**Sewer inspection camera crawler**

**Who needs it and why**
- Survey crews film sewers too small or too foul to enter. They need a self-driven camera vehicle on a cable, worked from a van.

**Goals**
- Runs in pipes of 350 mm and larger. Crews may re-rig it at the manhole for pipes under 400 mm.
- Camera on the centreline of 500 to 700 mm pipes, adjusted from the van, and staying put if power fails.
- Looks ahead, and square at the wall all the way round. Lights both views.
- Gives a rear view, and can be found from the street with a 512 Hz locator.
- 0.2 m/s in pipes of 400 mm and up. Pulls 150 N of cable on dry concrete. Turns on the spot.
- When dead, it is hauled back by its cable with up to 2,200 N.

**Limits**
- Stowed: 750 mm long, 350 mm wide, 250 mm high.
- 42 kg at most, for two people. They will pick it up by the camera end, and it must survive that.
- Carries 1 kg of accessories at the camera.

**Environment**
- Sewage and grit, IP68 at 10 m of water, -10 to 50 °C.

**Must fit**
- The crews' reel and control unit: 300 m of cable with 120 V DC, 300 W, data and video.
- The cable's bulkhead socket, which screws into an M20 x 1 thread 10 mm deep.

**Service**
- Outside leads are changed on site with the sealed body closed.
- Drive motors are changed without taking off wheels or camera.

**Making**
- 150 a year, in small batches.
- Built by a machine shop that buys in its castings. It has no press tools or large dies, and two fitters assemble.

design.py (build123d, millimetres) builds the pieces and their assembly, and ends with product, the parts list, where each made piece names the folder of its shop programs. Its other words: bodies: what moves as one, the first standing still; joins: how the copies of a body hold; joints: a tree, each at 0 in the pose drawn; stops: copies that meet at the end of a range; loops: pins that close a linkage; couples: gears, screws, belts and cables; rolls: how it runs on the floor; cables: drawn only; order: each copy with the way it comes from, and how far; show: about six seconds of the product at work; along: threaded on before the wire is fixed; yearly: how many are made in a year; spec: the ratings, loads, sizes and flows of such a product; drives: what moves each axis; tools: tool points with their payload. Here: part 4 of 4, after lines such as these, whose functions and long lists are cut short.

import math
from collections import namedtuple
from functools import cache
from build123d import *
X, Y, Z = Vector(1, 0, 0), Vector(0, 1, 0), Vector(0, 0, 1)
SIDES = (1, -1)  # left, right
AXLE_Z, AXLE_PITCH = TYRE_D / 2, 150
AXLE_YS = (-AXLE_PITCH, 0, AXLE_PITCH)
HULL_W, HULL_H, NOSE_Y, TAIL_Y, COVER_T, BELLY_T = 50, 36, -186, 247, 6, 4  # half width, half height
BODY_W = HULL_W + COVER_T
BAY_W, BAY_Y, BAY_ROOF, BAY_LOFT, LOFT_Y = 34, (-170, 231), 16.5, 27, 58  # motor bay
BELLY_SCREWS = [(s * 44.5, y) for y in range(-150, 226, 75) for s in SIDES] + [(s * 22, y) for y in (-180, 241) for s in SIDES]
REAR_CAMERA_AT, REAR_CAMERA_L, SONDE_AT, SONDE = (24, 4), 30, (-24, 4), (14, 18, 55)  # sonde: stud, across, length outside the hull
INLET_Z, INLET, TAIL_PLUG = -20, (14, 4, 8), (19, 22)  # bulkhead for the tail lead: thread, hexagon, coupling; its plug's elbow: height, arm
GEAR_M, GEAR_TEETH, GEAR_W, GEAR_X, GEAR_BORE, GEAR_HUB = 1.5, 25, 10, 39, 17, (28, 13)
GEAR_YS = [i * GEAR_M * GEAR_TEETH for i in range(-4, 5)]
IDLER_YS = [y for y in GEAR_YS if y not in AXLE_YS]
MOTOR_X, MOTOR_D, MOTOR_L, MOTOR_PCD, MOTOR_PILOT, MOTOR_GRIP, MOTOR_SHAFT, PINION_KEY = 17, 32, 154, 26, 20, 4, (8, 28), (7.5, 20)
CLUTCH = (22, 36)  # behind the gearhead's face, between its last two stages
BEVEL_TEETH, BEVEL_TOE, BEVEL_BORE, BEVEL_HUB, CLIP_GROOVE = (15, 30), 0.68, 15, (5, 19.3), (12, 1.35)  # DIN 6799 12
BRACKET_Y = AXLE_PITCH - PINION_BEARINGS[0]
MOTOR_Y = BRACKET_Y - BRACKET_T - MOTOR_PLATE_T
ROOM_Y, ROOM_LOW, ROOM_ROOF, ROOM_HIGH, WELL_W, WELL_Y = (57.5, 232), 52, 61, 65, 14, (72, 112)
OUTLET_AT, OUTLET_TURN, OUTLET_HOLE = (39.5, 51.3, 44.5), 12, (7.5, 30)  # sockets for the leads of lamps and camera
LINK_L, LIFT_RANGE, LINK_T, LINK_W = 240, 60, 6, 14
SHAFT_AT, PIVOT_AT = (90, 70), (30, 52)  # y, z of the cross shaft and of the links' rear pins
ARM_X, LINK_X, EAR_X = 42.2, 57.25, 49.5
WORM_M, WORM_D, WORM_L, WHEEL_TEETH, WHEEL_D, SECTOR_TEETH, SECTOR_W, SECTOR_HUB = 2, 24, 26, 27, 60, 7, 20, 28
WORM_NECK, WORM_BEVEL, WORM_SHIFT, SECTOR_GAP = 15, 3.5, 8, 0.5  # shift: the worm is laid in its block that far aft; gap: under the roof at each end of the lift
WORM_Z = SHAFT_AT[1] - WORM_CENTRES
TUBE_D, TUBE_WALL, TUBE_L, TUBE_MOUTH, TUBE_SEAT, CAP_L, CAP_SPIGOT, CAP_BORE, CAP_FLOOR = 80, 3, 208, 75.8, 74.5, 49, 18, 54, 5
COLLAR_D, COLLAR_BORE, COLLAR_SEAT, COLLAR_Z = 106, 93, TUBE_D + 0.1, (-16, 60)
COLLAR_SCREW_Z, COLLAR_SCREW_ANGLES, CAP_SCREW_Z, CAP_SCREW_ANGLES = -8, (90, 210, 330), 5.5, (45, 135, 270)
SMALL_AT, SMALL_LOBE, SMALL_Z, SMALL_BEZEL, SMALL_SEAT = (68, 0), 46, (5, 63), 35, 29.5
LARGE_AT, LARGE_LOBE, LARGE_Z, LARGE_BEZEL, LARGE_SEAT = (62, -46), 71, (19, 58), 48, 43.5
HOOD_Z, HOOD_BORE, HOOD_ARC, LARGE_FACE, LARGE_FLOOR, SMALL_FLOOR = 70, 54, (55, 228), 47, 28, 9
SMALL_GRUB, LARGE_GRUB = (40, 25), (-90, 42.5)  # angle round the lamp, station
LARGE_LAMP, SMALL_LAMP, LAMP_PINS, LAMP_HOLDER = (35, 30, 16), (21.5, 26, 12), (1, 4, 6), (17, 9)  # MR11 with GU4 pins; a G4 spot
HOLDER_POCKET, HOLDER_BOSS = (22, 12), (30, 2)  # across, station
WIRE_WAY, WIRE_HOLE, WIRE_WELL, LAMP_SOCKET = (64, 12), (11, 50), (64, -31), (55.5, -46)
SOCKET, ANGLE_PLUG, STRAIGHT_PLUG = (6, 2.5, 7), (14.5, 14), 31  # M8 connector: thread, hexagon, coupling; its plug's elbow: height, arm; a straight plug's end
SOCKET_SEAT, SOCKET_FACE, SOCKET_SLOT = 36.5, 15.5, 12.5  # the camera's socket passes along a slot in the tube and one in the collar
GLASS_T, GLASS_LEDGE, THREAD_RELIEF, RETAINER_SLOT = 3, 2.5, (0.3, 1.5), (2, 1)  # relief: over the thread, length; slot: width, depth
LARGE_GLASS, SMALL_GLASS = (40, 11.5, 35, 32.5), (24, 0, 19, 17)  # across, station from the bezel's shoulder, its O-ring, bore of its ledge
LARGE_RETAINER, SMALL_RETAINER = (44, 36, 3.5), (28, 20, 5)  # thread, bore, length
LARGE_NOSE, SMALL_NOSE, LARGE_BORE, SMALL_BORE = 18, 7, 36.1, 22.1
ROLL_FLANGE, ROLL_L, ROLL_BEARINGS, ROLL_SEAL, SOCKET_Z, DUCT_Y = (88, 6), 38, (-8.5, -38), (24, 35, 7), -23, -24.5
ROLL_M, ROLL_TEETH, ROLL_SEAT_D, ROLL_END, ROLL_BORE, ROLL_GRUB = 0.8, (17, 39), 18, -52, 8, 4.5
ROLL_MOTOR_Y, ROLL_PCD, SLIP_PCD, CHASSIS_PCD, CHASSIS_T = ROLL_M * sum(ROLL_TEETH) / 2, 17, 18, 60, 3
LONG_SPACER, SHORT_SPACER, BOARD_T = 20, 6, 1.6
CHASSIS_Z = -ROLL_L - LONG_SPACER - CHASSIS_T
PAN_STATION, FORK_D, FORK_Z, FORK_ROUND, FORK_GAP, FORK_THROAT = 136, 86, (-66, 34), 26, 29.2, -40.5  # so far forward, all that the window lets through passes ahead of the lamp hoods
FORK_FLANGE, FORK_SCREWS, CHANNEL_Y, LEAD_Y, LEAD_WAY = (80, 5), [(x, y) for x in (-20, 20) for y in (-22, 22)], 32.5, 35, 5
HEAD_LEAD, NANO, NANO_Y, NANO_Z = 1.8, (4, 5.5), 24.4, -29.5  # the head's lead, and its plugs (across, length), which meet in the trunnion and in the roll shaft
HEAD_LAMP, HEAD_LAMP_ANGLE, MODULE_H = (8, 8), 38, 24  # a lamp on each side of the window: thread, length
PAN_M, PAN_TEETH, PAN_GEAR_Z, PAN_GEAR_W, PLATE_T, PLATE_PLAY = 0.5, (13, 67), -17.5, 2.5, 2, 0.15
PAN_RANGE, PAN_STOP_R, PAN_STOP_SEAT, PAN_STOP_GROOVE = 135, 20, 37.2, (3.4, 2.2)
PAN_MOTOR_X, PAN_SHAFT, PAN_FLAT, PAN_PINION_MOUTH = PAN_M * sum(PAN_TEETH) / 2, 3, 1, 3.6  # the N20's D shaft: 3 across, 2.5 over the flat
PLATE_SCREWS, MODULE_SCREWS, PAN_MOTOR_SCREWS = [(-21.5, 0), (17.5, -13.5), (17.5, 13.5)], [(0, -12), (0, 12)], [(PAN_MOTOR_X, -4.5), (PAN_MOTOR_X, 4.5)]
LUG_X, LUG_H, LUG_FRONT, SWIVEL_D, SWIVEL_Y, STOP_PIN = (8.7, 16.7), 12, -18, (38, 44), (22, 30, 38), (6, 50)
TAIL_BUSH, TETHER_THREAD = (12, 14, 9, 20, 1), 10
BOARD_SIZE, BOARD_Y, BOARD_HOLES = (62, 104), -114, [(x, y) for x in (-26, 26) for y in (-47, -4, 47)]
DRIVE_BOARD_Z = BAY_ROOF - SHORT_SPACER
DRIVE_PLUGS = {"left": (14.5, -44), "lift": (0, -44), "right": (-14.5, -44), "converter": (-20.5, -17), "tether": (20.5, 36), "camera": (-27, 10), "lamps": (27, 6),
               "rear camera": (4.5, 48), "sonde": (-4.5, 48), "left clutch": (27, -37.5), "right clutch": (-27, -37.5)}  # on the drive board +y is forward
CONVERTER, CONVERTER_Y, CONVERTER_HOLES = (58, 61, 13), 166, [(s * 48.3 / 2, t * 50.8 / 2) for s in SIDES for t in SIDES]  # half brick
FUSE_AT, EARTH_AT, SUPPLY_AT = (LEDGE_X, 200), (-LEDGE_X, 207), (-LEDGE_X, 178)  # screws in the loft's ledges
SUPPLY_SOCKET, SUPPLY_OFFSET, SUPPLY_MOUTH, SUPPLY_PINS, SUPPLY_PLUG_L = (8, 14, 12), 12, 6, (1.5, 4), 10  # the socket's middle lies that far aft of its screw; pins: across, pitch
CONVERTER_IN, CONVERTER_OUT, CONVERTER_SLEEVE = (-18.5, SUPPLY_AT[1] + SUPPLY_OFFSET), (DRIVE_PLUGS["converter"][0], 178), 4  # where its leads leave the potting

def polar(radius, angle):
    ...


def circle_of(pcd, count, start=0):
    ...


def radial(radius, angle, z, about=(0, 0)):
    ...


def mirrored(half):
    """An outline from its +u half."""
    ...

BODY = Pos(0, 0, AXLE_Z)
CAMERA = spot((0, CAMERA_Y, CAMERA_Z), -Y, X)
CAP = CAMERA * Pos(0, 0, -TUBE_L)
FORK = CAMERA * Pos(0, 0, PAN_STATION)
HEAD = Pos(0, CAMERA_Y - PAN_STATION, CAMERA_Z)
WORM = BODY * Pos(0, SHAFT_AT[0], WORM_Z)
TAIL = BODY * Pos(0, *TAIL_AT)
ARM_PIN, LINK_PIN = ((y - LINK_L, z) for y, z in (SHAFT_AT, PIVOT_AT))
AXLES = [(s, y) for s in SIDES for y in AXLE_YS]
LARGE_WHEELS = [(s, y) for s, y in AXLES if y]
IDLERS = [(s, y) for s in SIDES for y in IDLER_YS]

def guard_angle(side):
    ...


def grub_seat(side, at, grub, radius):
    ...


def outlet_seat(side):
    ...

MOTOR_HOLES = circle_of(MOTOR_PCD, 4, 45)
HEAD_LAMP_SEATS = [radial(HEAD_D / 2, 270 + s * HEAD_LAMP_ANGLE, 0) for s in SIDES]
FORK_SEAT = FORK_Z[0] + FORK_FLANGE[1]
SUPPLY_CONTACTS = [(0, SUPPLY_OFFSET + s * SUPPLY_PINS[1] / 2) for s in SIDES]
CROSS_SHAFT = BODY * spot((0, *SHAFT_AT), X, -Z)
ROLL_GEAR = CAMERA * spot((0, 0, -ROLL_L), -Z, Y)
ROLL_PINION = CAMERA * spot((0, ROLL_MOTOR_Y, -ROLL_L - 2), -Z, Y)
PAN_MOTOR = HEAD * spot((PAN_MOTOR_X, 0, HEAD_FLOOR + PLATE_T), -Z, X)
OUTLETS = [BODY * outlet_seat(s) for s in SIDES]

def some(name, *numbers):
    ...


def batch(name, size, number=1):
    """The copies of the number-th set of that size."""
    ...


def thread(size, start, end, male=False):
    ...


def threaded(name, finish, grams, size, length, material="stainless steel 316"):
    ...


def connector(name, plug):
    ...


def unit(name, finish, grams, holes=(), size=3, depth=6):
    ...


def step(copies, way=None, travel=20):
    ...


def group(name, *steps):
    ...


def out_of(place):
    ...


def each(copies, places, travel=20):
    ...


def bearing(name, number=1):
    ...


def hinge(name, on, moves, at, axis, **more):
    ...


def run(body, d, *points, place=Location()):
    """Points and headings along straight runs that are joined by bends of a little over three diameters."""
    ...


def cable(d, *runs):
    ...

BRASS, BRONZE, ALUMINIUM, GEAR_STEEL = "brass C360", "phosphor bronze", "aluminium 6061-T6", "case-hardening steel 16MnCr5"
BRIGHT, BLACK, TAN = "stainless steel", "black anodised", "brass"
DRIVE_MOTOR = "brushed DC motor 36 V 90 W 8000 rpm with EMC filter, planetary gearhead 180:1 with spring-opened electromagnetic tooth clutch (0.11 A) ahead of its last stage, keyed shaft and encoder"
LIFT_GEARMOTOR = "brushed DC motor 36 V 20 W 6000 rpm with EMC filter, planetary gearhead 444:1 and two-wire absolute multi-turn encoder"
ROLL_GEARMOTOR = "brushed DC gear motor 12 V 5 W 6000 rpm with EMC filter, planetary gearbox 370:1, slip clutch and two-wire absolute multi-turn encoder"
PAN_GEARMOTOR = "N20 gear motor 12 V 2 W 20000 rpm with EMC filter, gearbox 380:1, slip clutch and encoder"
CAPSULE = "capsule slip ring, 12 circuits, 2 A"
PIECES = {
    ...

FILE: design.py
    "Camera outlet plug": connector("moulded straight plug M8 with coupling nut, 6 pins, IP68", True),
    "Lamp outlet plug": connector("moulded straight plug M8 with coupling nut, 3 pins, IP68", True),
    "Tether inlet": {"bought": "bulkhead connector M20 x 1 with O-ring, keyed, 6 pins and 2 coaxial contacts on crimped tails, 250 V, IP68", "finish": BRIGHT, "grams": 45,
                     "threads": [thread(20, (0, 0, 0), (0, 0, -INLET[0]), True), thread(16, (0, 0, INLET[1]), (0, 0, sum(INLET[1:])), True)]},
    "Tail plug": {"bought": "attachable angle plug M16 x 1 with coupling nut and strain relief, keyed, 6 sockets and 2 coaxial contacts, 250 V, IP68", "finish": "black plastic", "grams": 30,
                  "threads": [thread(16, (0, 0, INLET[1] + 1), (0, 0, sum(INLET[1:])))]},
    "Supply socket": {"bought": "chassis socket, keyed, 2 pins, 250 V 9 A", "finish": "black plastic", "grams": 2},
    "Supply plug": {"bought": "latching plug, keyed, 2 poles, 250 V 9 A", "finish": "black plastic", "grams": 2},
    **{f"Nano {half}": {"bought": "circular nano connector, keyed, 11 contacts, 1 A, 4 across", "finish": "black plastic", "grams": 0.2} for half in ("plug", "socket")},
    "Head lamp": threaded("potted LED flood lamp M8 x 1 with thread sealant, 12 V 1 W, 120 degrees, IP68", "blackened steel", 2, *HEAD_LAMP),
    "Camera plug": connector("moulded angle plug M8 with coupling nut, 6 pins, IP68", True),
    "Lamp plug": connector("moulded angle plug M8 with coupling nut, 3 pins, IP68", True),
    "Branch plug": connector("moulded angle plug M8 with coupling nut and two lead outlets, 3 pins, IP68", True),
    "Tether socket": threaded("tether bulkhead socket M20 x 1, keyed, 6 pins and 2 coaxial contacts, 250 V, potted, with locking sleeve", "blackened steel", 110, 20, TETHER_THREAD),
    "Rear camera": threaded("potted rear camera with LED ring M16 x 1 with O-ring, 12 V 1 W", BRIGHT, 30, 16, REAR_CAMERA_L),
    "Sonde": threaded("potted 512 Hz locating sonde in a plastic sleeve, stud M16 x 1 with O-ring, 12 V 0.5 W", "black plastic", 45, 16, SONDE[0]),  # its coil stands clear of the brass
    "Pivot bush": {"bought": "flanged polymer plain bearing 10 x 12 x 7", "material": "acetal (POM)", "finish": "dark grey plastic"},
    "Pivot screw": threaded("low head precision shoulder screw 10 x 8, M6, A4-70, with thread lock", BRIGHT, 10, 6, 6),
    "Tail bush": {"bought": "flanged bronze plain bearing 12 x 14 x 9", "material": BRONZE, "finish": "bronze"},
    "Tail pivot screw": threaded("low head shoulder screw 12 x 9.5, M10, A4-80, with thread lock", BRIGHT, 20, 10, 8),
    "Large glass": {"bought": "toughened glass disc 40 x 3", "material": "glass", "finish": "clear"},
    "Small glass": {"bought": "toughened glass disc 24 x 3", "material": "glass", "finish": "clear"},
    "Window": {"bought": "sapphire window 22 x 2", "material": "glass", "finish": "clear"},
    "Large lamp": {"bought": "MR11 LED reflector lamp GU4 12 V 4 W", "finish": "chrome", "grams": 20},
    "Small lamp": {"bought": "LED spot lamp 22 mm G4 12 V 2 W", "finish": "chrome", "grams": 10},
    "Lamp holder": {"bought": "ceramic lamp holder G4 / GU4, 17 across, with two leads", "finish": "white plastic", "grams": 4},
    **{name: {"bought": f"spacer 3.2 x 6 x {length}", "material": ALUMINIUM, "finish": "aluminium"} for name, length in (("Chassis spacer", LONG_SPACER), ("Board spacer", SHORT_SPACER))},
    "Thermal pad": {"bought": "self-adhesive silicone thermal gap pad 42 x 13 x 7, 6 W/mK", "material": "silicone", "finish": "grey rubber", "grams": 11},
    "Drive motor": unit(DRIVE_MOTOR, "steel", 690, MOTOR_HOLES), "Drive output": unit(DRIVE_MOTOR, "steel", 15),
    "Lift motor": unit(LIFT_GEARMOTOR, "steel", 330, MOTOR_HOLES), "Lift output": unit(LIFT_GEARMOTOR, "steel", 6),
    "Roll motor": unit(ROLL_GEARMOTOR, "steel", 125, circle_of(ROLL_PCD, 3), 2, 4), "Roll output": unit(ROLL_GEARMOTOR, "steel", 3),
    "Pan motor": unit(PAN_GEARMOTOR, "brass", 12, [(0, y) for _, y in PAN_MOTOR_SCREWS], 1.6, 3), "Pan output": unit(PAN_GEARMOTOR, "steel", 1),
    "Slip ring stator": unit(CAPSULE, "black plastic", 8), "Slip ring rotor": unit(CAPSULE, "black plastic", 2),
    "Zoom camera module": unit("10x zoom block camera 12 V 2 W", "black plastic", 55, MODULE_SCREWS, 1.6, -3),
    "Fuse holder": {"bought": "covered chassis fuse holder with fuse 5 x 20, T4A 250 V DC", "finish": "black plastic", "grams": 5},
    "Earth terminal": {"bought": "serrated ring terminal M4", "material": "copper", "finish": "zinc steel"},
    "Tether converter": unit("potted, isolated half-brick DC-DC converter with flying leads and keyed plugs, 43 to 160 V in, 36 V 400 W out, short-circuit proof", "black plastic", 125),
}
for size, glass, (d, _, length), nose in (("Large", LARGE_GLASS, LARGE_RETAINER, LARGE_NOSE), ("Small", SMALL_GLASS, SMALL_RETAINER, SMALL_NOSE)):
    PIECES[f"{size} bezel"]["threads"] = [thread(d, (0, 0, nose), (0, 0, glass[1] + GLASS_T))]
    PIECES[f"{size} retainer"]["threads"] = [thread(d, (0, 0, 0), (0, 0, length), True)]

SIDE_NAMES = {1: "left", -1: "right"}
AXLE_NAMES = [f"{SIDE_NAMES[s]} {where} wheel" for s in SIDES for where in ("front", "middle", "rear")]
IDLER_NAMES = [f"{SIDE_NAMES[s]} idler {i}" for s in SIDES for i in range(1, len(IDLER_YS) + 1)]
AXLE_COPIES = ["Axle-1", "Axle-2", "Drive axle-1", "Axle-3", "Axle-4", "Drive axle-2"]
TREAD_COPIES = ["Cone tread-1", "Middle tread-1", "Cone tread-2", "Cone tread-3", "Middle tread-2", "Cone tread-4"]
bodies, joints, couples, joins = {"frame": ["Hull-1"]}, [], [], []

for i, ((s, y), name, shaft, cone) in enumerate(zip(AXLES, AXLE_NAMES, AXLE_COPIES, TREAD_COPIES), 1):
    bodies[name] = [shaft, cone, *batch("Axle bearing inner", 2, i), *[f"{part}-{i}" for part in ("Axle gear", "Gear key", "Gear clip", "Wheel hub", "Hub key", "Hub washer", "Hub screw")]]
    joints.append(hinge(name, "frame", name, (s * BODY_W, y, AXLE_Z), X))
    joins += [[cone, f"Wheel hub-{i}", "overmould"], *[[copy, shaft, "press"] for copy in batch("Axle bearing inner", 2, i)]]
    joins += [[copy, f"Bearing carrier-{i}", "press"] for copy in batch("Axle seal", 2, i)]
    if y:
        k = LARGE_WHEELS.index((s, y)) + 1
        bodies[name] += [f"Rim-{k}", f"Tyre-{k}", f"Tyre valve-{k}", *batch("Rim screw", 4, k)]
        joins.append([f"Tyre-{k}", f"Rim-{k}", "press"])  # the air seats the beads
for i, ((s, y), name) in enumerate(zip(IDLERS, IDLER_NAMES), 1):
    bodies[name] = [f"Idler gear-{i}", f"Needle bearing-{i}"]
    joints.append(hinge(name, "frame", name, (s * (GEAR_X + GEAR_W / 2), y, AXLE_Z), X))
    joins += [[f"Idler pin-{i}", "Hull-1", "press"], [f"Needle bearing-{i}", f"Idler gear-{i}", "press"]]
for k, s in enumerate(SIDES, 1):
    side, rear = SIDE_NAMES[s], AXLE_NAMES[3 * k - 1]
    train = [(AXLE_NAMES[AXLES.index((s, y))], f"Axle gear-{AXLES.index((s, y)) + 1}") if y in AXLE_YS else (IDLER_NAMES[IDLERS.index((s, y))], f"Idler gear-{IDLERS.index((s, y)) + 1}") for y in reversed(GEAR_YS)]
    couples += [{"follows": b[0], "drive": a[0], "ratio": -1, "between": [b[1], a[1]]} for a, b in zip(train, train[1:])]
    bodies[rear] += [f"Bevel wheel-{k}", f"Bevel key-{k}", f"Bevel clip-{k}"]
    bodies[f"{side} pinion"] = [f"Bevel pinion-{k}", *batch("Pinion bearing inner", 2, k), f"Pinion key-{k}", f"Drive output-{k}"]
    bodies[f"{side} link"] = [f"Lift link-{k}", *batch("Pivot bush", 2, k), *batch("Cable tie", 2, k)]
    joints += [hinge(f"{side} pinion", "frame", f"{side} pinion", (s * MOTOR_X, BRACKET_Y, AXLE_Z), Y), hinge(f"{side} link", "frame", f"{side} link", (s * LINK_X, PIVOT_AT[0], AXLE_Z + PIVOT_AT[1]), -X)]
    couples.append({"follows": f"{side} pinion", "drive": rear, "ratio": s * BEVEL_TEETH[1] / BEVEL_TEETH[0], "between": [f"Bevel pinion-{k}", f"Bevel wheel-{k}"]})
    joins += [[copy, f"Bevel pinion-{k}", "press"] for copy in batch("Pinion bearing inner", 2, k)]
    joins += [[f"{size} lamp ring-{k}", f"{size} {part}-{k}", "press"] for size in ("Large", "Small") for part in ("lamp", "bezel")]  # squeezed between them, behind the lamp's rim
    joins += [[copy, f"Lift link-{k}", kind] for name, kind in (("Pivot bush", "press"), ("Cable tie", "tie")) for copy in batch(name, 2, k)]
    joins += [[f"Shaft bush-{k}", "Rear housing-1", "press"], [f"Shaft seal-{k}", f"Shaft bush-{k}", "press"], [f"Pivot bush-{4 + k}", "Light head-1", "press"], [f"Tail bush-{k}", "Tail fork-1", "press"],
              [f"Bracket dowel-{k}", "Hull-1", "press"], [f"Lamp holder-{k}", f"Large lamp-{k}", "press"], [f"Lamp holder-{2 + k}", f"Small lamp-{k}", "press"],
              [f"Roll bearing outer-{k}", "Roll housing-1", "press"], [f"Roll bearing inner-{k}", "Roll shaft-1", "press"]]
joins += [["Worm front bearing inner-1", "Worm-1", "press"], ["Worm rear bearing inner-1", "Worm-1", "press"], ["Roll seal-1", "Roll housing-1", "press"], ["Stop pin-1", "Tail fork-1", "press"],
          ["Pan bearing outer-1", "Head lid-1", "press"], ["Pan bearing outer-2", "Head shell-1", "press"], ["Supply plug-1", "Supply socket-1", "press"],
          *[[copy, part, "press"] for k, part in enumerate(("Head lid-1", "Head shell-1"), 1) for copy in some("Pan seal", k, k + 2)],
          ["Pan pinion-1", "Pan output-1", "glue"],  # retaining compound
          ["Slip ring rotor-1", "Roll shaft-1", "glue"],  # a soft silicone bead that takes the rotor along and leaves it free to centre
          ["Thermal pad-1", "Hull-1", "glue"]]  # its own adhesive face

bodies |= {
    "lift arms": ["Cross shaft-1", "Worm sector-1", *batch("Sector key", 2), *batch("Shaft ring", 2), *batch("Lift arm", 2), *batch("Arm washer", 2), *batch("Arm screw", 2), *some("Pivot screw", 5, 6)],
    "worm": ["Worm-1", "Worm front bearing inner-1", "Worm rear bearing inner-1", "Lift output-1"],
    "camera": ["Light head-1", *batch("Collar screw", 3), *[copy for size in ("Large", "Small") for part in ("bezel", "glass", "glass seal", "retainer", "lamp", "lamp ring", "bezel seal") for copy in batch(f"{size} {part}", 2)],
               *batch("Bezel set screw", 4), *batch("Wire plug", 2), *batch("Lamp holder", 4), *batch("Lamp socket", 2), "Branch plug-1", "Lamp plug-1", "Camera plug-1",
               *some("Pivot bush", 5, 6), *some("Pivot screw", 2, 4), *batch("Guard", 2), *batch("Guard post", 2), "Bridge-1",
               *batch("Guard screw", 8), *batch("Post screw", 4), "Camera tube-1", "End cap-1", "Fill valve-2", *batch("Tube seal", 2), *batch("Tube screw", 3), "Roll housing-1", "Camera socket-1",
               *batch("Roll bearing outer", 2), "Roll seal-1", "Roll chassis-1", *batch("Chassis spacer", 4), *batch("Chassis screw", 4), "Roll motor-1", *batch("Roll motor screw", 3),
               "Slip ring stator-1", *batch("Slip ring screw", 2), "Camera board-1", *batch("Camera board screw", 3), *batch("Board spacer", 3)],
    "roll pinion": ["Roll pinion-1", "Roll pinion set screw-1", "Roll output-1"],
    "fork": ["Fork-1", "Roll shaft-1", "Roll gear-1", "Roll gear set screw-1", *batch("Roll bearing inner", 2), "Slip ring rotor-1", "Fork seal-1", *batch("Fork screw", 4), "Cable trunnion-1",
             "Trunnion cap-1", *batch("Nano plug", 2), *batch("Nano socket", 2), "Gear trunnion-1", "Trunnion inner seal-1", "Trunnion outer seal-1", *batch("Trunnion screw", 4), *batch("Pan bearing inner", 2), "Pan gear-1", "Pan stop screw-1"],
    "head": ["Head shell-1", "Head lid-1", "Head seal-1", *batch("Head screw", 4), *batch("Pan seal", 4), *batch("Head lamp", 2), *batch("Pan bearing outer", 2), "Window bezel-1", "Window-1", "Window seal-1",
             *batch("Window screw", 4), "Camera plate-1", *batch("Plate screw", 3), "Zoom camera module-1", *batch("Module screw", 4), "Pan motor-1"],
    "pan pinion": ["Pan pinion-1", "Pan output-1"],
    "swivel": ["Tail swivel-1", "Tether socket-1", *batch("Tail pivot screw", 2)],
}
joints += [
    hinge("lift", "frame", "lift arms", CROSS_SHAFT.position, -X, range=[0, LIFT_RANGE]),
    hinge("worm", "frame", "worm", WORM.position, Y),
    hinge("level", "lift arms", "camera", (BODY * Pos(0, *ARM_PIN)).position, -X),
    hinge("camera roll", "camera", "fork", CAMERA.position, Y),
    hinge("roll pinion", "camera", "roll pinion", ROLL_PINION.position, Y),
    hinge("camera pan", "fork", "head", HEAD.position, Z, range=[-PAN_RANGE, PAN_RANGE]),
    hinge("pan pinion", "head", "pan pinion", PAN_MOTOR.position, Z),
    hinge("tether swivel", "frame", "swivel", TAIL.position, X, range=[0, 90], holds_by="load"),  # the tether, which is left out, swings it
]
couples += [
    {"follows": "worm", "drive": "lift", "ratio": WHEEL_TEETH, "between": ["Worm-1", "Worm sector-1"]},
    {"follows": "roll pinion", "drive": "camera roll", "ratio": -ROLL_TEETH[1] / ROLL_TEETH[0], "between": ["Roll pinion-1", "Roll gear-1"]},
    {"follows": "pan pinion", "drive": "camera pan", "ratio": PAN_TEETH[1] / PAN_TEETH[0], "between": ["Pan pinion-1", "Pan gear-1"]},
]

# Order of assembly: gear cases, wheel motors, lift drive, electrics, camera, linkage, tail, wheels.
order = [step("Hull-1")]
for k, s in enumerate(SIDES, 1):
    out, cases = X * s, []
    order.append(step(batch("Idler pin", 6, k), out, 25))
    for i in range(6 * k - 5, 6 * k + 1):
        order += [group(f"idler {i}", step(f"Idler gear-{i}"), step(f"Needle bearing-{i}", out)), step(f"@idler {i}", out)]
    for i in range(3 * k - 2, 3 * k + 1):
        cases += [group(f"axle {i}", step(AXLE_COPIES[i - 1]), step(bearing("Axle bearing", 2 * i - 1), -out, 45), step(bearing("Axle bearing", 2 * i), out, 50), step(f"Bearing carrier-{i}", out, 70),
                        step(f"Axle seal-{2 * i - 1}", out, 45), step(f"Axle seal-{2 * i}", out, 45), step(f"Carrier seal-{i}", -out, 45)),
                  step(f"@axle {i}", out, 45), step(batch("Carrier screw", 4, i), -out), {"put": [f"Gear key-{i}"], "path": [[0, 4, 0], [-10 * s, 0, 0]]}, step(f"Axle gear-{i}", -out, 35), step(f"Gear clip-{i}", -out, 35)]
    order += [step(f"Cover seal-{k}", out, 10), group(f"side {k}", step(f"Side cover-{k}"), *cases, step(f"Bevel key-{k}", -Y, 8)), step(f"@side {k}", out, 45), step(batch("Cover screw", 12, k), out)]
for k, s in enumerate(SIDES, 1):
    order += [{"put": [f"Bevel wheel-{k}"], "path": [[-19 * s, 0, 0], [0, 0, -70]]}, step(f"Bevel clip-{k}", -Z, 50)]
# The wheel motors come and go through the belly, with the drive board out; the dowels and all that stands on the hull stay in place.
order += [
    step(batch("Bracket dowel", 2), Z),
    group("wheel motors", step("Motor bracket-1"), *[one for k in (1, 2) for one in (
        group(f"pinion {k}", step(f"Bevel pinion-{k}"), step(bearing("Pinion bearing", 2 * k - 1), -Y, 30)), step(f"@pinion {k}", Y, 30), step(bearing("Pinion bearing", 2 * k), -Y))],
          group("motor pair", step("Motor plate-1"), *[one for k, s in enumerate(SIDES, 1) for one in (
              step([f"Drive motor-{k}", f"Drive output-{k}"], -Y, 35), step(batch("Motor screw", 4, k), Y), step(f"Pinion key-{k}", X * -s, 6))]),
          step("@motor pair", -Y, 30), step(batch("Motor plate screw", 3), -Y)),
    {"put": ["@wheel motors"], "path": [[0, -14, 0], [0, 0, -70]]}, step(batch("Bracket screw", 2), -Z, 75),
    group("lift drive", step("Rear housing-1"), step("Tether converter-1", -Z, 30), step(batch("Converter screw", 4), -Z, 35), step("Worm sector-1", -Z, 60),
          group("cross shaft", step("Cross shaft-1"), step("Sector key-1", -Z, 8), step("Sector key-2", Z, 8)), step("@cross shaft", X, 100),
          *[step(f"{part}-{k}", X * s, 45) for part in ("Shaft ring", "Shaft bush", "Shaft seal") for k, s in enumerate(SIDES, 1)],
          group("worm gear", step("Worm block-1"),
                group("worm", step("Worm-1"), step(bearing("Worm front bearing"), -Y), step(bearing("Worm rear bearing"), Y)), {"put": ["@worm"], "path": [[0, WORM_SHIFT, 0], [0, 0, 40]]},
                group("lift motor", step("Motor flange-1"), step(["Lift motor-1", "Lift output-1"], Y), step(batch("Motor screw", 4, 3), -Y)), step("@lift motor", Y), step(batch("Flange screw", 2), Y)),
          step("@worm gear", -Z, 45), step(batch("Block screw", 4), -Z, 40), step("Lid seal-1", Z), step("Service lid-1", Z), step(batch("Lid screw", 4), Z), step("Fill valve-1", Z),
          *each(["Lamp outlet-1", "Camera outlet-1"], OUTLETS)),
    step("Housing seal-1", Z), step("@lift drive", Z, 40), step(batch("Housing front screw", 2) + batch("Housing screw", 4), Z, 40),
    step("Rear camera-1", Y, 35), step("Sonde-1", Y), step("Tether inlet-1", Y),
    *[step(f"{part}-1", -Z, 75) for part in ("Fuse holder", "Fuse screw", "Earth terminal", "Earth screw", "Supply socket", "Supply screw", "Supply plug")],
    step(some("Board spacer", *range(4, 10)), -Z, 60), step("Thermal pad-1", -Z, 60), step("Drive board-1", -Z, 60), step(batch("Drive board screw", 6), -Z, 60),
    step("Belly seal-1", -Z), step("Belly plate-1", -Z), step(batch("Belly screw", len(BELLY_SCREWS)), -Z),
]
# Three leads, joined by nano plugs, run from the head to the slip ring. The head's own is coiled before the lid goes on, with its plug stowed in the lid's bore;
# the fork's is pushed up the drilling before the head goes in. The head's plug is drawn straight up through the trunnion, the two are joined above it and slid
# back into its bore, and the cap closes the room. The fork's other end hangs out of the roll shaft, is joined to the slip ring's lead as the roll drive is offered
# up, and is slid back into that shaft. A head is changed by its two trunnions and the upper plug.
pan_head = group(
    "pan head", step("Head shell-1"), *each(batch("Head lamp", 2), HEAD_LAMP_SEATS), step(bearing("Pan bearing", 2), -Z), step("Pan gear-1", Z, 45),
    group("optics", step("Camera plate-1"), step("Zoom camera module-1", Z), step(["Pan motor-1", "Pan output-1"], Z), step(batch("Module screw", 4), -Z), step("Pan pinion-1", -Z)),
    step("@optics", Z, 45), step(batch("Plate screw", 3), Z, 45), step("Window seal-1", -Y), step("Window-1", -Y), step("Window bezel-1", -Y), step(batch("Window screw", 4), -Y),
    group("lid", step("Head lid-1"), step(bearing("Pan bearing", 1), Z), step("Head seal-1", -Z)), step("@lid", Z), step(batch("Head screw", 4), Z),
    step("Pan seal-3", Z), step("Pan seal-1", Z), step("Pan seal-4", -Z), step("Pan seal-2", -Z))
fork = group(
    "fork", step("Fork-1"), pan_head, step("@pan head", -Y, 80),
    group("cable trunnion", step("Cable trunnion-1"), step("Trunnion inner seal-1", -Z)), step("@cable trunnion", Z, 30), step(["Nano plug-1", "Nano socket-1"], Z, 30),
    group("trunnion cap", step("Trunnion cap-1"), step("Trunnion outer seal-1", -Z)), step("@trunnion cap", Z), step(batch("Trunnion screw", 2, 1), Z),
    step("Gear trunnion-1", -Z, 35), step(batch("Trunnion screw", 2, 2), -Z), step("Pan stop screw-1", -Z, 25),
    step("Fork seal-1", Y), step("Roll shaft-1", Y), step(batch("Fork screw", 4), Y))
# The camera's socket is fitted and wired while the roll housing lies open. All three leads inside reach past the tube's rear end, where they are plugged to the board.
# The roll shaft is pressed into the front bearing while a sleeve through the open rear seat backs its inner ring. The rear bearing follows, pressed on both rings
# at once, with the shaft's and the housing's flanges backed; so no press force passes the balls.
camera = group(
    "camera", step("Roll housing-1"), step("Camera socket-1", -Z), step(bearing("Roll bearing", 1), -Y), step("Roll seal-1", -Y), fork, step("@fork", -Y, 65), step(bearing("Roll bearing", 2), Y, 30),
    step("Roll gear-1", Y), step("Roll gear set screw-1", out_of(ROLL_GEAR * radial(0, 90, 0)), 30), step(["Nano plug-2", "Nano socket-2"], Y, 35), step(batch("Chassis spacer", 4), Y, 25),
    group("roll drive", step("Roll chassis-1"), step(["Roll motor-1", "Roll output-1"], Y, 25), step(batch("Roll motor screw", 3), -Y), step("Roll pinion-1", -Y), step("Roll pinion set screw-1", Z, 10),
          step(["Slip ring stator-1", "Slip ring rotor-1"], -Y, 40), step(batch("Slip ring screw", 2), -Y)),
    step("@roll drive", Y, 30), step(batch("Chassis screw", 4), Y, 35), step("Tube seal-1", Y, 100), step("Camera tube-1", Y, 135),
    group("end cap", step("End cap-1"), step("Fill valve-2", Z), step("Tube seal-2", -Y), step(batch("Board spacer", 3), -Y), step("Camera board-1", -Y), step(batch("Camera board screw", 3), -Y)),
    step("@end cap", Y, 35), *each(batch("Tube screw", 3), [CAP * radial(0, a, 0) for a in CAP_SCREW_ANGLES]))

lamps = [one for i, (size, k) in enumerate([(size, k) for size in ("Large", "Small") for k in (1, 2)], 1) for one in (
    group(f"{size} lamp {k}", step(f"{size} bezel-{k}"), *[step(f"{size} {part}-{k}", -Y) for part in ("glass seal", "glass", "retainer")],
          step(f"{size} lamp-{k}", Y, 60), step(f"{size} lamp ring-{k}", Y, 60), step(f"Lamp holder-{i}", Y, 30), step(f"{size} bezel seal-{k}", Y, 30)), step(f"@{size} lamp {k}", -Y, 65))]
GUARD_WAYS = [out_of(CAMERA * radial(0, guard_angle(s), 0)) for s in SIDES]
order += [
    *each(["Lamp outlet plug-1", "Camera outlet plug-1"], OUTLETS),
    *[step(f"{part}-{k}", X * s) for part in ("Lift arm", "Arm washer", "Arm screw") for k, s in enumerate(SIDES, 1)],
    group("camera and lamps", step("Light head-1"), step("Pivot bush-5", -X), step("Pivot bush-6", X), step(batch("Lamp socket", 2), Y, 10), *lamps,
          *each(batch("Bezel set screw", 4), [CAMERA * grub_seat(s, at, grub, 0) for at, grub in ((LARGE_AT, LARGE_GRUB), (SMALL_AT, SMALL_GRUB)) for s in SIDES]),
          step(batch("Wire plug", 2), Z), camera, step("@camera", -Y, 330),
          *each(batch("Collar screw", 3), [CAMERA * radial(0, a, 0) for a in COLLAR_SCREW_ANGLES], 30),
          *[one for k, way in enumerate(GUARD_WAYS, 1) for one in (step(f"Guard post-{k}", way), step(f"Guard-{k}", way), step(batch("Guard screw", 4, k)[:3] + batch("Post screw", 2, k), way, 35))],
          step("Bridge-1", Y, 25), step("Guard screw-4", GUARD_WAYS[0]), step("Guard screw-8", GUARD_WAYS[1])),
    step("@camera and lamps", Z, 100), step("Pivot screw-5", X), step("Pivot screw-6", -X),
]
for k, s in enumerate(SIDES, 1):
    order += [step(f"{SIDE_NAMES[s].title()} cheek-1", X * s), step(batch("Cheek screw", 2, k), X * s),
              group(f"link {k}", step(f"Lift link-{k}"), step(batch("Pivot bush", 2, k), X * -s)), step(f"@link {k}", X * s, 45), step(batch("Pivot screw", 2, k), X * s, 45),
              {"put": batch("Cable tie", 2, k), "in_place": "tied"}]
# Each outside lead has a plug at both ends, so the closed hull stays closed. The tail lead is passed through the swivel on the bench, and then gets its plug.
order += [
    step(["Branch plug-1", "Lamp plug-1"], Y, 8), step("Camera plug-1", -Z, 8),
    step("Tail fork-1", Y), step(batch("Tail screw", 4), Y, 60), step("Tail bush-1", -X, 12), step("Tail bush-2", X, 12), step("Stop pin-1", X, 55),
    group("swivel", step("Tail swivel-1"), step("Tether socket-1", Y)), step("@swivel", Y, 50), step("Tail pivot screw-1", X), step("Tail pivot screw-2", -X), step("Tail plug-1", Y, 10),
]
for i, ((s, y), cone) in enumerate(zip(AXLES, TREAD_COPIES), 1):
    order += [step(f"Hub key-{i}", Y, 8), group(f"cone wheel {i}", step(f"Wheel hub-{i}"), step(cone, X * s, 55)), step(f"@cone wheel {i}", X * s, 55), step(f"Hub washer-{i}", X * s), step(f"Hub screw-{i}", X * s)]
for k, (s, y) in enumerate(LARGE_WHEELS, 1):
    order += [group(f"large wheel {k}", step(f"Rim-{k}"), step(f"Tyre valve-{k}", -Y), step(f"Tyre-{k}", X * s, 50)), step(f"@large wheel {k}", X * s, 30), step(batch("Rim screw", 4, k), X * s, 50)]

# Supply: the tether brings 120 V DC, at most 2.3 A in use, from the control unit, which has a 10 A breaker and a stop button that cuts it. From the hull's inlet the live
# core passes the fuse holder (T4A, against 30 A into a short) to the supply socket, the return goes straight there, and the earth core is screwed to the hull.
# The converter's two leads are plugged from below, into that socket and into the drive board. The CAN pair, its signal ground and two coaxial video leads
# run on to the drive board, whose ground they tie to the control unit's; they carry no supply current.
#   36 V, 11 A: tether converter -> drive board. The most that is drawn is 2 x 2.5 + 0.32 + 2 x 0.11 + 0.9 = 6.4 A.
#   12 V, 3 A: step-down converter on the drive board -> one resettable fuse each for lamps, camera, and rear camera with sonde
#   3.3 V: a step-down converter on the drive board and a regulator on the camera board -> controllers, sensors, encoders
# Wheel motors and lift motor, with their encoders: one bridge each on the drive board, one lead each.
# Clutches: one switch on the drive board, one lead each. They open without supply, without data, and when a hauled motor lifts the rail to 40 V.
# The bridges' current limits set the peak torques: 2.5 A for a wheel motor, 0.32 A for the lift. A lead of several cores is drawn as one
# Lamps: a switch on the drive board, one lead along the left link to the branch plug, a jumper to the right side, wires to the four holders.
# Camera: one lead along the right link. Roll motor: bridge on the camera board.
# Pan motor, zoom module and head lamps: bridge, header and switch on the camera board, through slip ring, fork and upper trunnion; a coil of three turns takes
# up the pan, and the lead's cores fan out at the zoom module.
DRIVE_FACE, CONVERTER_FACE, BOARD_STATION = DRIVE_BOARD_Z - BOARD_T, ROOM_ROOF - CONVERTER[2] - CONVERTER_SLEEVE, CAP_SPIGOT + SHORT_SPACER + BOARD_T - TUBE_L
INLET_BACK, PLUG_STATION, PLUG_Y = TAIL_Y - INLET[0], HOLDER_BOSS[1] - ANGLE_PLUG[0], -SOCKET_SEAT - ANGLE_PLUG[0]
SUPPLY_BACK, SUPPLY_FOOT, TERMINAL_Z = CONVERTER_IN[1] + SUPPLY_SOCKET[1] / 2, BAY_LOFT - SUPPLY_SOCKET[2] - SUPPLY_PLUG_L, BAY_LOFT - 7
MOTOR_LEAD_Y, CLUTCH_LEAD_Y = MOTOR_Y - MOTOR_L + 19, MOTOR_Y - sum(CLUTCH) / 2
COIL_R, COIL_Z, COIL_TURNS = 12, 13, 3
BIGHT_RISE = 26  # of the outside leads over the links
TAIL_BOW = (25, 14)  # the tail lead bows to a radius of 25 or more at every angle of the swivel: this far over its plug it leans by so many degrees


def from_plug(name, level, y):
    """Straight down out of a plug on the drive board to a level, and along the hull to y."""
    x, ahead = DRIVE_PLUGS[name]
    return [(x, BOARD_Y - ahead, DRIVE_FACE), (x, BOARD_Y - ahead, level), (x, y, level)]


def to_motor(name, level, y):
    """Along the belly, and up into a wheel motor's case."""
    x = DRIVE_PLUGS[name][0]
    return [*from_plug(name, level, y), (x, y, -math.sqrt((MOTOR_D / 2) ** 2 - (abs(x) - MOTOR_X) ** 2))]


def from_inlet(side, end, z):
    """A single core, up the hull's rear wall to a terminal on the loft's ledge."""
    return [(side * 4, INLET_BACK, INLET_Z + 3), (side * 4, 226.2, INLET_Z + 3), (side * 4, 226.2, z), (end[0], 226.2, z), (end[0], end[1] + 14, z)]


def to_supply_socket(side, z):
    """A single core, from a level up to the socket's back."""
    x = SUPPLY_AT[0] + side * SUPPLY_PINS[1] / 2
    return [(x, SUPPLY_BACK + 5.2, z), (x, SUPPLY_BACK + 5.2, TERMINAL_Z), (x, SUPPLY_BACK, TERMINAL_Z)]


def tail_lead():
    """From the tether socket through the swivel, and in a free bow down to the plug."""
    y, z, (rise, lean) = TAIL_Y + TAIL_PLUG[0], INLET_Z + TAIL_PLUG[1], TAIL_BOW
    socket = run("swivel", 6, (0, SWIVEL_Y[2] - TETHER_THREAD, 0), (0, 0, 0), place=TAIL)[0]
    bow = ["frame", [0, y, AXLE_Z + z + rise], [0, *(round(v, 3) for v in polar(1, 270 - lean))]]
    return [socket, bow, ["frame", [0, y, AXLE_Z + z], [0, 0, -1]]]


def to_outlet(side, plug):
    """From the drive board aft along the belly, up through the hatch and forward to a socket in the housing's shoulder."""
    z, outlet = OUTLET_AT[2], [tuple((outlet_seat(side) * Pos(0, 0, -t)).position) for t in (18, SOCKET[0])]
    return run("frame", 2.4, *from_plug(plug, -28, 175), (side * 20.5, 197, -28), (side * 20.5, 212, -28), (side * 20.5, 212, z - 2), (side * 20.5, 196, z - 2), (side * 29.8, 170, z - 2),
               (side * 29.8, 140, z), (side * 29.8, 85, z), *outlet, place=BODY)


def along_link(side):
    """Out of the shoulder's plug, in a bight that gives slack for the lift and for drawing the plug, and forward beside the link."""
    x, z = side * (LINK_X - 1.25), PIVOT_AT[1]
    plug = run("frame", 2.4, *[(0, 0, STRAIGHT_PLUG + t) for t in (0, 1)], place=BODY * outlet_seat(side))[0]
    return [plug, *run(f"{SIDE_NAMES[side]} link", 2.4, (side * 53, -16, z + BIGHT_RISE), (side * 53, -24, z + BIGHT_RISE), (x, -44, z), (x, -145, z), place=BODY)]


def lamp_wires(side, core):
    """One core from the socket to the large lamp's holder, and on from there to the small lamp's."""
    (x, y), (socket, _), way, station, shift = LARGE_AT, LAMP_SOCKET, WIRE_WAY[0], WIRE_WAY[1] + 1, 0.6 * core
    large, small = (face + glass[1] - GLASS_LEDGE - size[1] - LAMP_HOLDER[1] for face, glass, size in ((LARGE_FACE, LARGE_GLASS, LARGE_LAMP), (SMALL_Z[1], SMALL_GLASS, SMALL_LAMP)))
    feed = [(socket, y + shift, HOLDER_BOSS[1] + SOCKET[0]), (socket, y + shift, large)]
    onward = [(way + shift, y + 5, large), (way + shift, y + 5, station), (way + shift, 0, station), (way + shift, 0, small)]
    return [cable(1, run("camera", 1, *[(side * p[0], *p[1:]) for p in points], place=CAMERA)) for points in (feed, onward)]


def service_coil():
    """From the plug in the upper trunnion three times round above the zoom module, and down to its side."""
    bend, count, turns = 3.1 * HEAD_LEAD, 8 * COIL_TURNS, []
    for i in range(count + 1):
        angle, radius = 180 + 45 * i, COIL_R + max(0, 2.7 - 0.7 * i)
        turns.append(((*polar(radius, angle), COIL_Z + HEAD_LEAD * i / 8), (*polar(1, angle + 90), 0)))
    top, lead_in = COIL_Z + HEAD_LEAD * COIL_TURNS, [((*polar(bend, 135), COIL_Z), (*polar(1, 135), 0))]
    plug = run("fork", HEAD_LEAD, (0, NANO_Y - NANO[1], 0), (0, 0, 0), place=FORK)[0]
    stations = [["head", [round(v, 2) for v in (HEAD * Pos(*at)).position], [round(v, 3) for v in way]] for at, way in lead_in + turns[:-2]]
    return [plug, *stations, *run("head", HEAD_LEAD, (0, COIL_R, top), (-21, COIL_R, top), (-21, COIL_R, 4), (-14, COIL_R, 4), place=HEAD)]


cables = [
    cable(6, tail_lead()),
    cable(1.6, run("frame", 1.6, *from_inlet(1, FUSE_AT, TERMINAL_Z), place=BODY)),
    cable(1.6, run("frame", 1.6, *from_inlet(-1, EARTH_AT, BAY_LOFT - 2.4), place=BODY)),
    cable(1.6, run("frame", 1.6, (FUSE_AT[0], FUSE_AT[1] - 14, TERMINAL_Z), (FUSE_AT[0], 180, TERMINAL_Z), (FUSE_AT[0], 180, 8), *to_supply_socket(1, 8), place=BODY)),
    cable(1.6, run("frame", 1.6, (0, INLET_BACK, INLET_Z + 6), (0, SUPPLY_BACK + 5.2, INLET_Z + 6), *to_supply_socket(-1, INLET_Z + 6), place=BODY)),
    *[cable(1.6, run("frame", 1.6, *[(x, SUPPLY_AT[1] + y, z) for x, z in ((SUPPLY_AT[0], SUPPLY_FOOT), (SUPPLY_AT[0], -6), (CONVERTER_IN[0], -6), (CONVERTER_IN[0], CONVERTER_FACE))], place=BODY))
      for _, y in SUPPLY_CONTACTS],
    cable(3, run("frame", 3, *from_plug("tether", -33, 190), (0, 215, INLET_Z - 4), (0, INLET_BACK, INLET_Z - 4), place=BODY)),
    cable(5, run("frame", 5, *from_plug("converter", -30, CONVERTER_OUT[1]), (*CONVERTER_OUT, CONVERTER_FACE), place=BODY)),
    *[cable(4, run("frame", 4, *to_motor(side, -28.5, MOTOR_LEAD_Y), place=BODY)) for side in ("left", "right")],
    *[cable(2, run("frame", 2, *to_motor(f"{side} clutch", -22, CLUTCH_LEAD_Y), place=BODY)) for side in ("left", "right")],
    cable(2.4, run("frame", 2.4, *from_plug("lift", -24, 100), (-11, 170, -24), (-11, 224, -24), (-11, 224, WORM_Z), (-11, 216, WORM_Z), place=BODY)),
    *[cable(2, run("frame", 2, *from_plug(name, -30, TAIL_Y - stud - 28), (x, TAIL_Y - stud - 14, z), (x, TAIL_Y - stud, z), place=BODY))
      for name, (x, z), stud in (("rear camera", REAR_CAMERA_AT, REAR_CAMERA_L), ("sonde", SONDE_AT, SONDE[0]))],
    *[cable(2.4, to_outlet(side, plug)) for side, plug in zip(SIDES, ("lamps", "camera"))],
    cable(2.4, along_link(1), run("camera", 2.4, (LAMP_SOCKET[0], -21, -30), (LAMP_SOCKET[0], -21, PLUG_STATION), (LAMP_SOCKET[0], LAMP_SOCKET[1] + ANGLE_PLUG[1], PLUG_STATION), place=CAMERA)),
    cable(2.4, run("camera", 2.4, *[(*p, PLUG_STATION) for p in mirrored([(LAMP_SOCKET[0] - ANGLE_PLUG[1], LAMP_SOCKET[1]), (35, LAMP_SOCKET[1]), (20, -57)])], place=CAMERA)),
    *[wire for side in SIDES for core in SIDES for wire in lamp_wires(side, core)],
    cable(2.4, along_link(-1), run("camera", 2.4, (-48, -21, -40), (-48, -21, SOCKET_Z), (-48, PLUG_Y, SOCKET_Z), (-ANGLE_PLUG[1], PLUG_Y, SOCKET_Z), place=CAMERA)),
    *[cable(1.6, run("camera", 1.6, (s, SOCKET[0] - SOCKET_SEAT, SOCKET_Z), (s, DUCT_Y, SOCKET_Z), (s, DUCT_Y, BOARD_STATION), place=CAMERA)) for s in SIDES],
    cable(2.4, run("camera", 2.4, (0, ROLL_MOTOR_Y, BOARD_STATION), (0, ROLL_MOTOR_Y, CHASSIS_Z - 70), place=CAMERA)),
    cable(2.4, run("camera", 2.4, (0, 0, BOARD_STATION), (0, 0, CHASSIS_Z + CHASSIS_T - 19), place=CAMERA)),
    cable(HEAD_LEAD, run("fork", HEAD_LEAD, (0, 0, CHASSIS_Z + CHASSIS_T + 12.1), (0, 0, NANO_Z - NANO[1]), place=CAMERA)),
    cable(HEAD_LEAD, run("fork", HEAD_LEAD, (0, 0, NANO_Z + NANO[1] - PAN_STATION), (0, 0, FORK_SEAT + 3), (0, CHANNEL_Y, FORK_SEAT + 3), (0, LEAD_Y + 0.8, 0), (0, NANO_Y + NANO[1], 0), place=FORK)),
    cable(HEAD_LEAD, service_coil()),
    *[cable(1.2, run("head", 1.2, (14, 14, z), (PAN_MOTOR_X, 14, z), (PAN_MOTOR_X, 6, z), place=HEAD)) for z in (7, 9)],
    *[cable(0.8, run("head", 0.8, (s, 0, -HEAD_LAMP[1] - 0.3), (s, 0, -16.7), place=HEAD * p)) for p in HEAD_LAMP_SEATS for s in SIDES],
]

product = {
    "name": "Sewer pipe inspection camera crawler robot",
    "yearly": 150,
    "pieces": PIECES,
    "bodies": bodies,
    "joins": joins,
    "joints": joints,
    "stops": [{"joint": "tether swivel", "at": at, "between": ["Tail swivel-1", "Stop pin-1"]} for at in (0, 90)],
    "loops": [{"between": [f"{SIDE_NAMES[s]} link", "camera"], "at": list((BODY * Pos(s * LINK_X, *LINK_PIN)).position), "axis": list(-X)} for s in SIDES],
    "couples": couples,
    "drives": [
        *[{"joint": AXLE_NAMES[3 * k - 1], "by": [f"Drive motor-{k}", f"Drive output-{k}"], "rated": 11, "peak": 21, "speed": 133} for k in (1, 2)],
        {"joint": "lift", "by": ["Lift motor-1", "Lift output-1"], "rated": 30, "peak": 45, "speed": 3},
        {"joint": "camera roll", "by": ["Roll motor-1", "Roll output-1"], "rated": 1.2, "peak": 2, "speed": 40},
        {"joint": "camera pan", "by": ["Pan motor-1", "Pan output-1"], "rated": 0.5, "peak": 0.8, "speed": 40},
    ],
    "tools": [{"on": "Light head-1", "at": list((CAMERA * Pos(0, COLLAR_D / 2, 20)).position), "payload_kg": 1}],
    "rolls": {"along": list(-Y), "wheels": [[AXLE_NAMES[AXLES.index(wheel)], f"Tyre-{k}"] for k, wheel in enumerate(LARGE_WHEELS, 1)], "driven_by": "left rear wheel"},
    "cables": cables,
    "order": order,
    "show": [
        {"light": True, "seconds": 0.3},
        {"move": {"left rear wheel": 180, "right rear wheel": 180}, "seconds": 1.4},
        {"move": {"lift": LIFT_RANGE, "tether swivel": 45}, "seconds": 1.4},
        {"move": {"camera pan": 80}, "seconds": 0.6},
        {"move": {"camera roll": 360}, "seconds": 1.5},
        {"move": {"camera pan": -60, "lift": 20}, "seconds": 0.8},
    ],
    "spec": {"grams": 38000, "volts": 120, "watts": 300, "ip": 68, "celsius": [-10, 50], "use": "outdoor, wet",
             "loads": [{"on": "Tail swivel-1", "newtons": 2200, "way": list(Y)},  # hauled back at half the tether's breaking load
                       {"joint": "lift", "newton_metres": 73}]},  # lifted by its guards
}
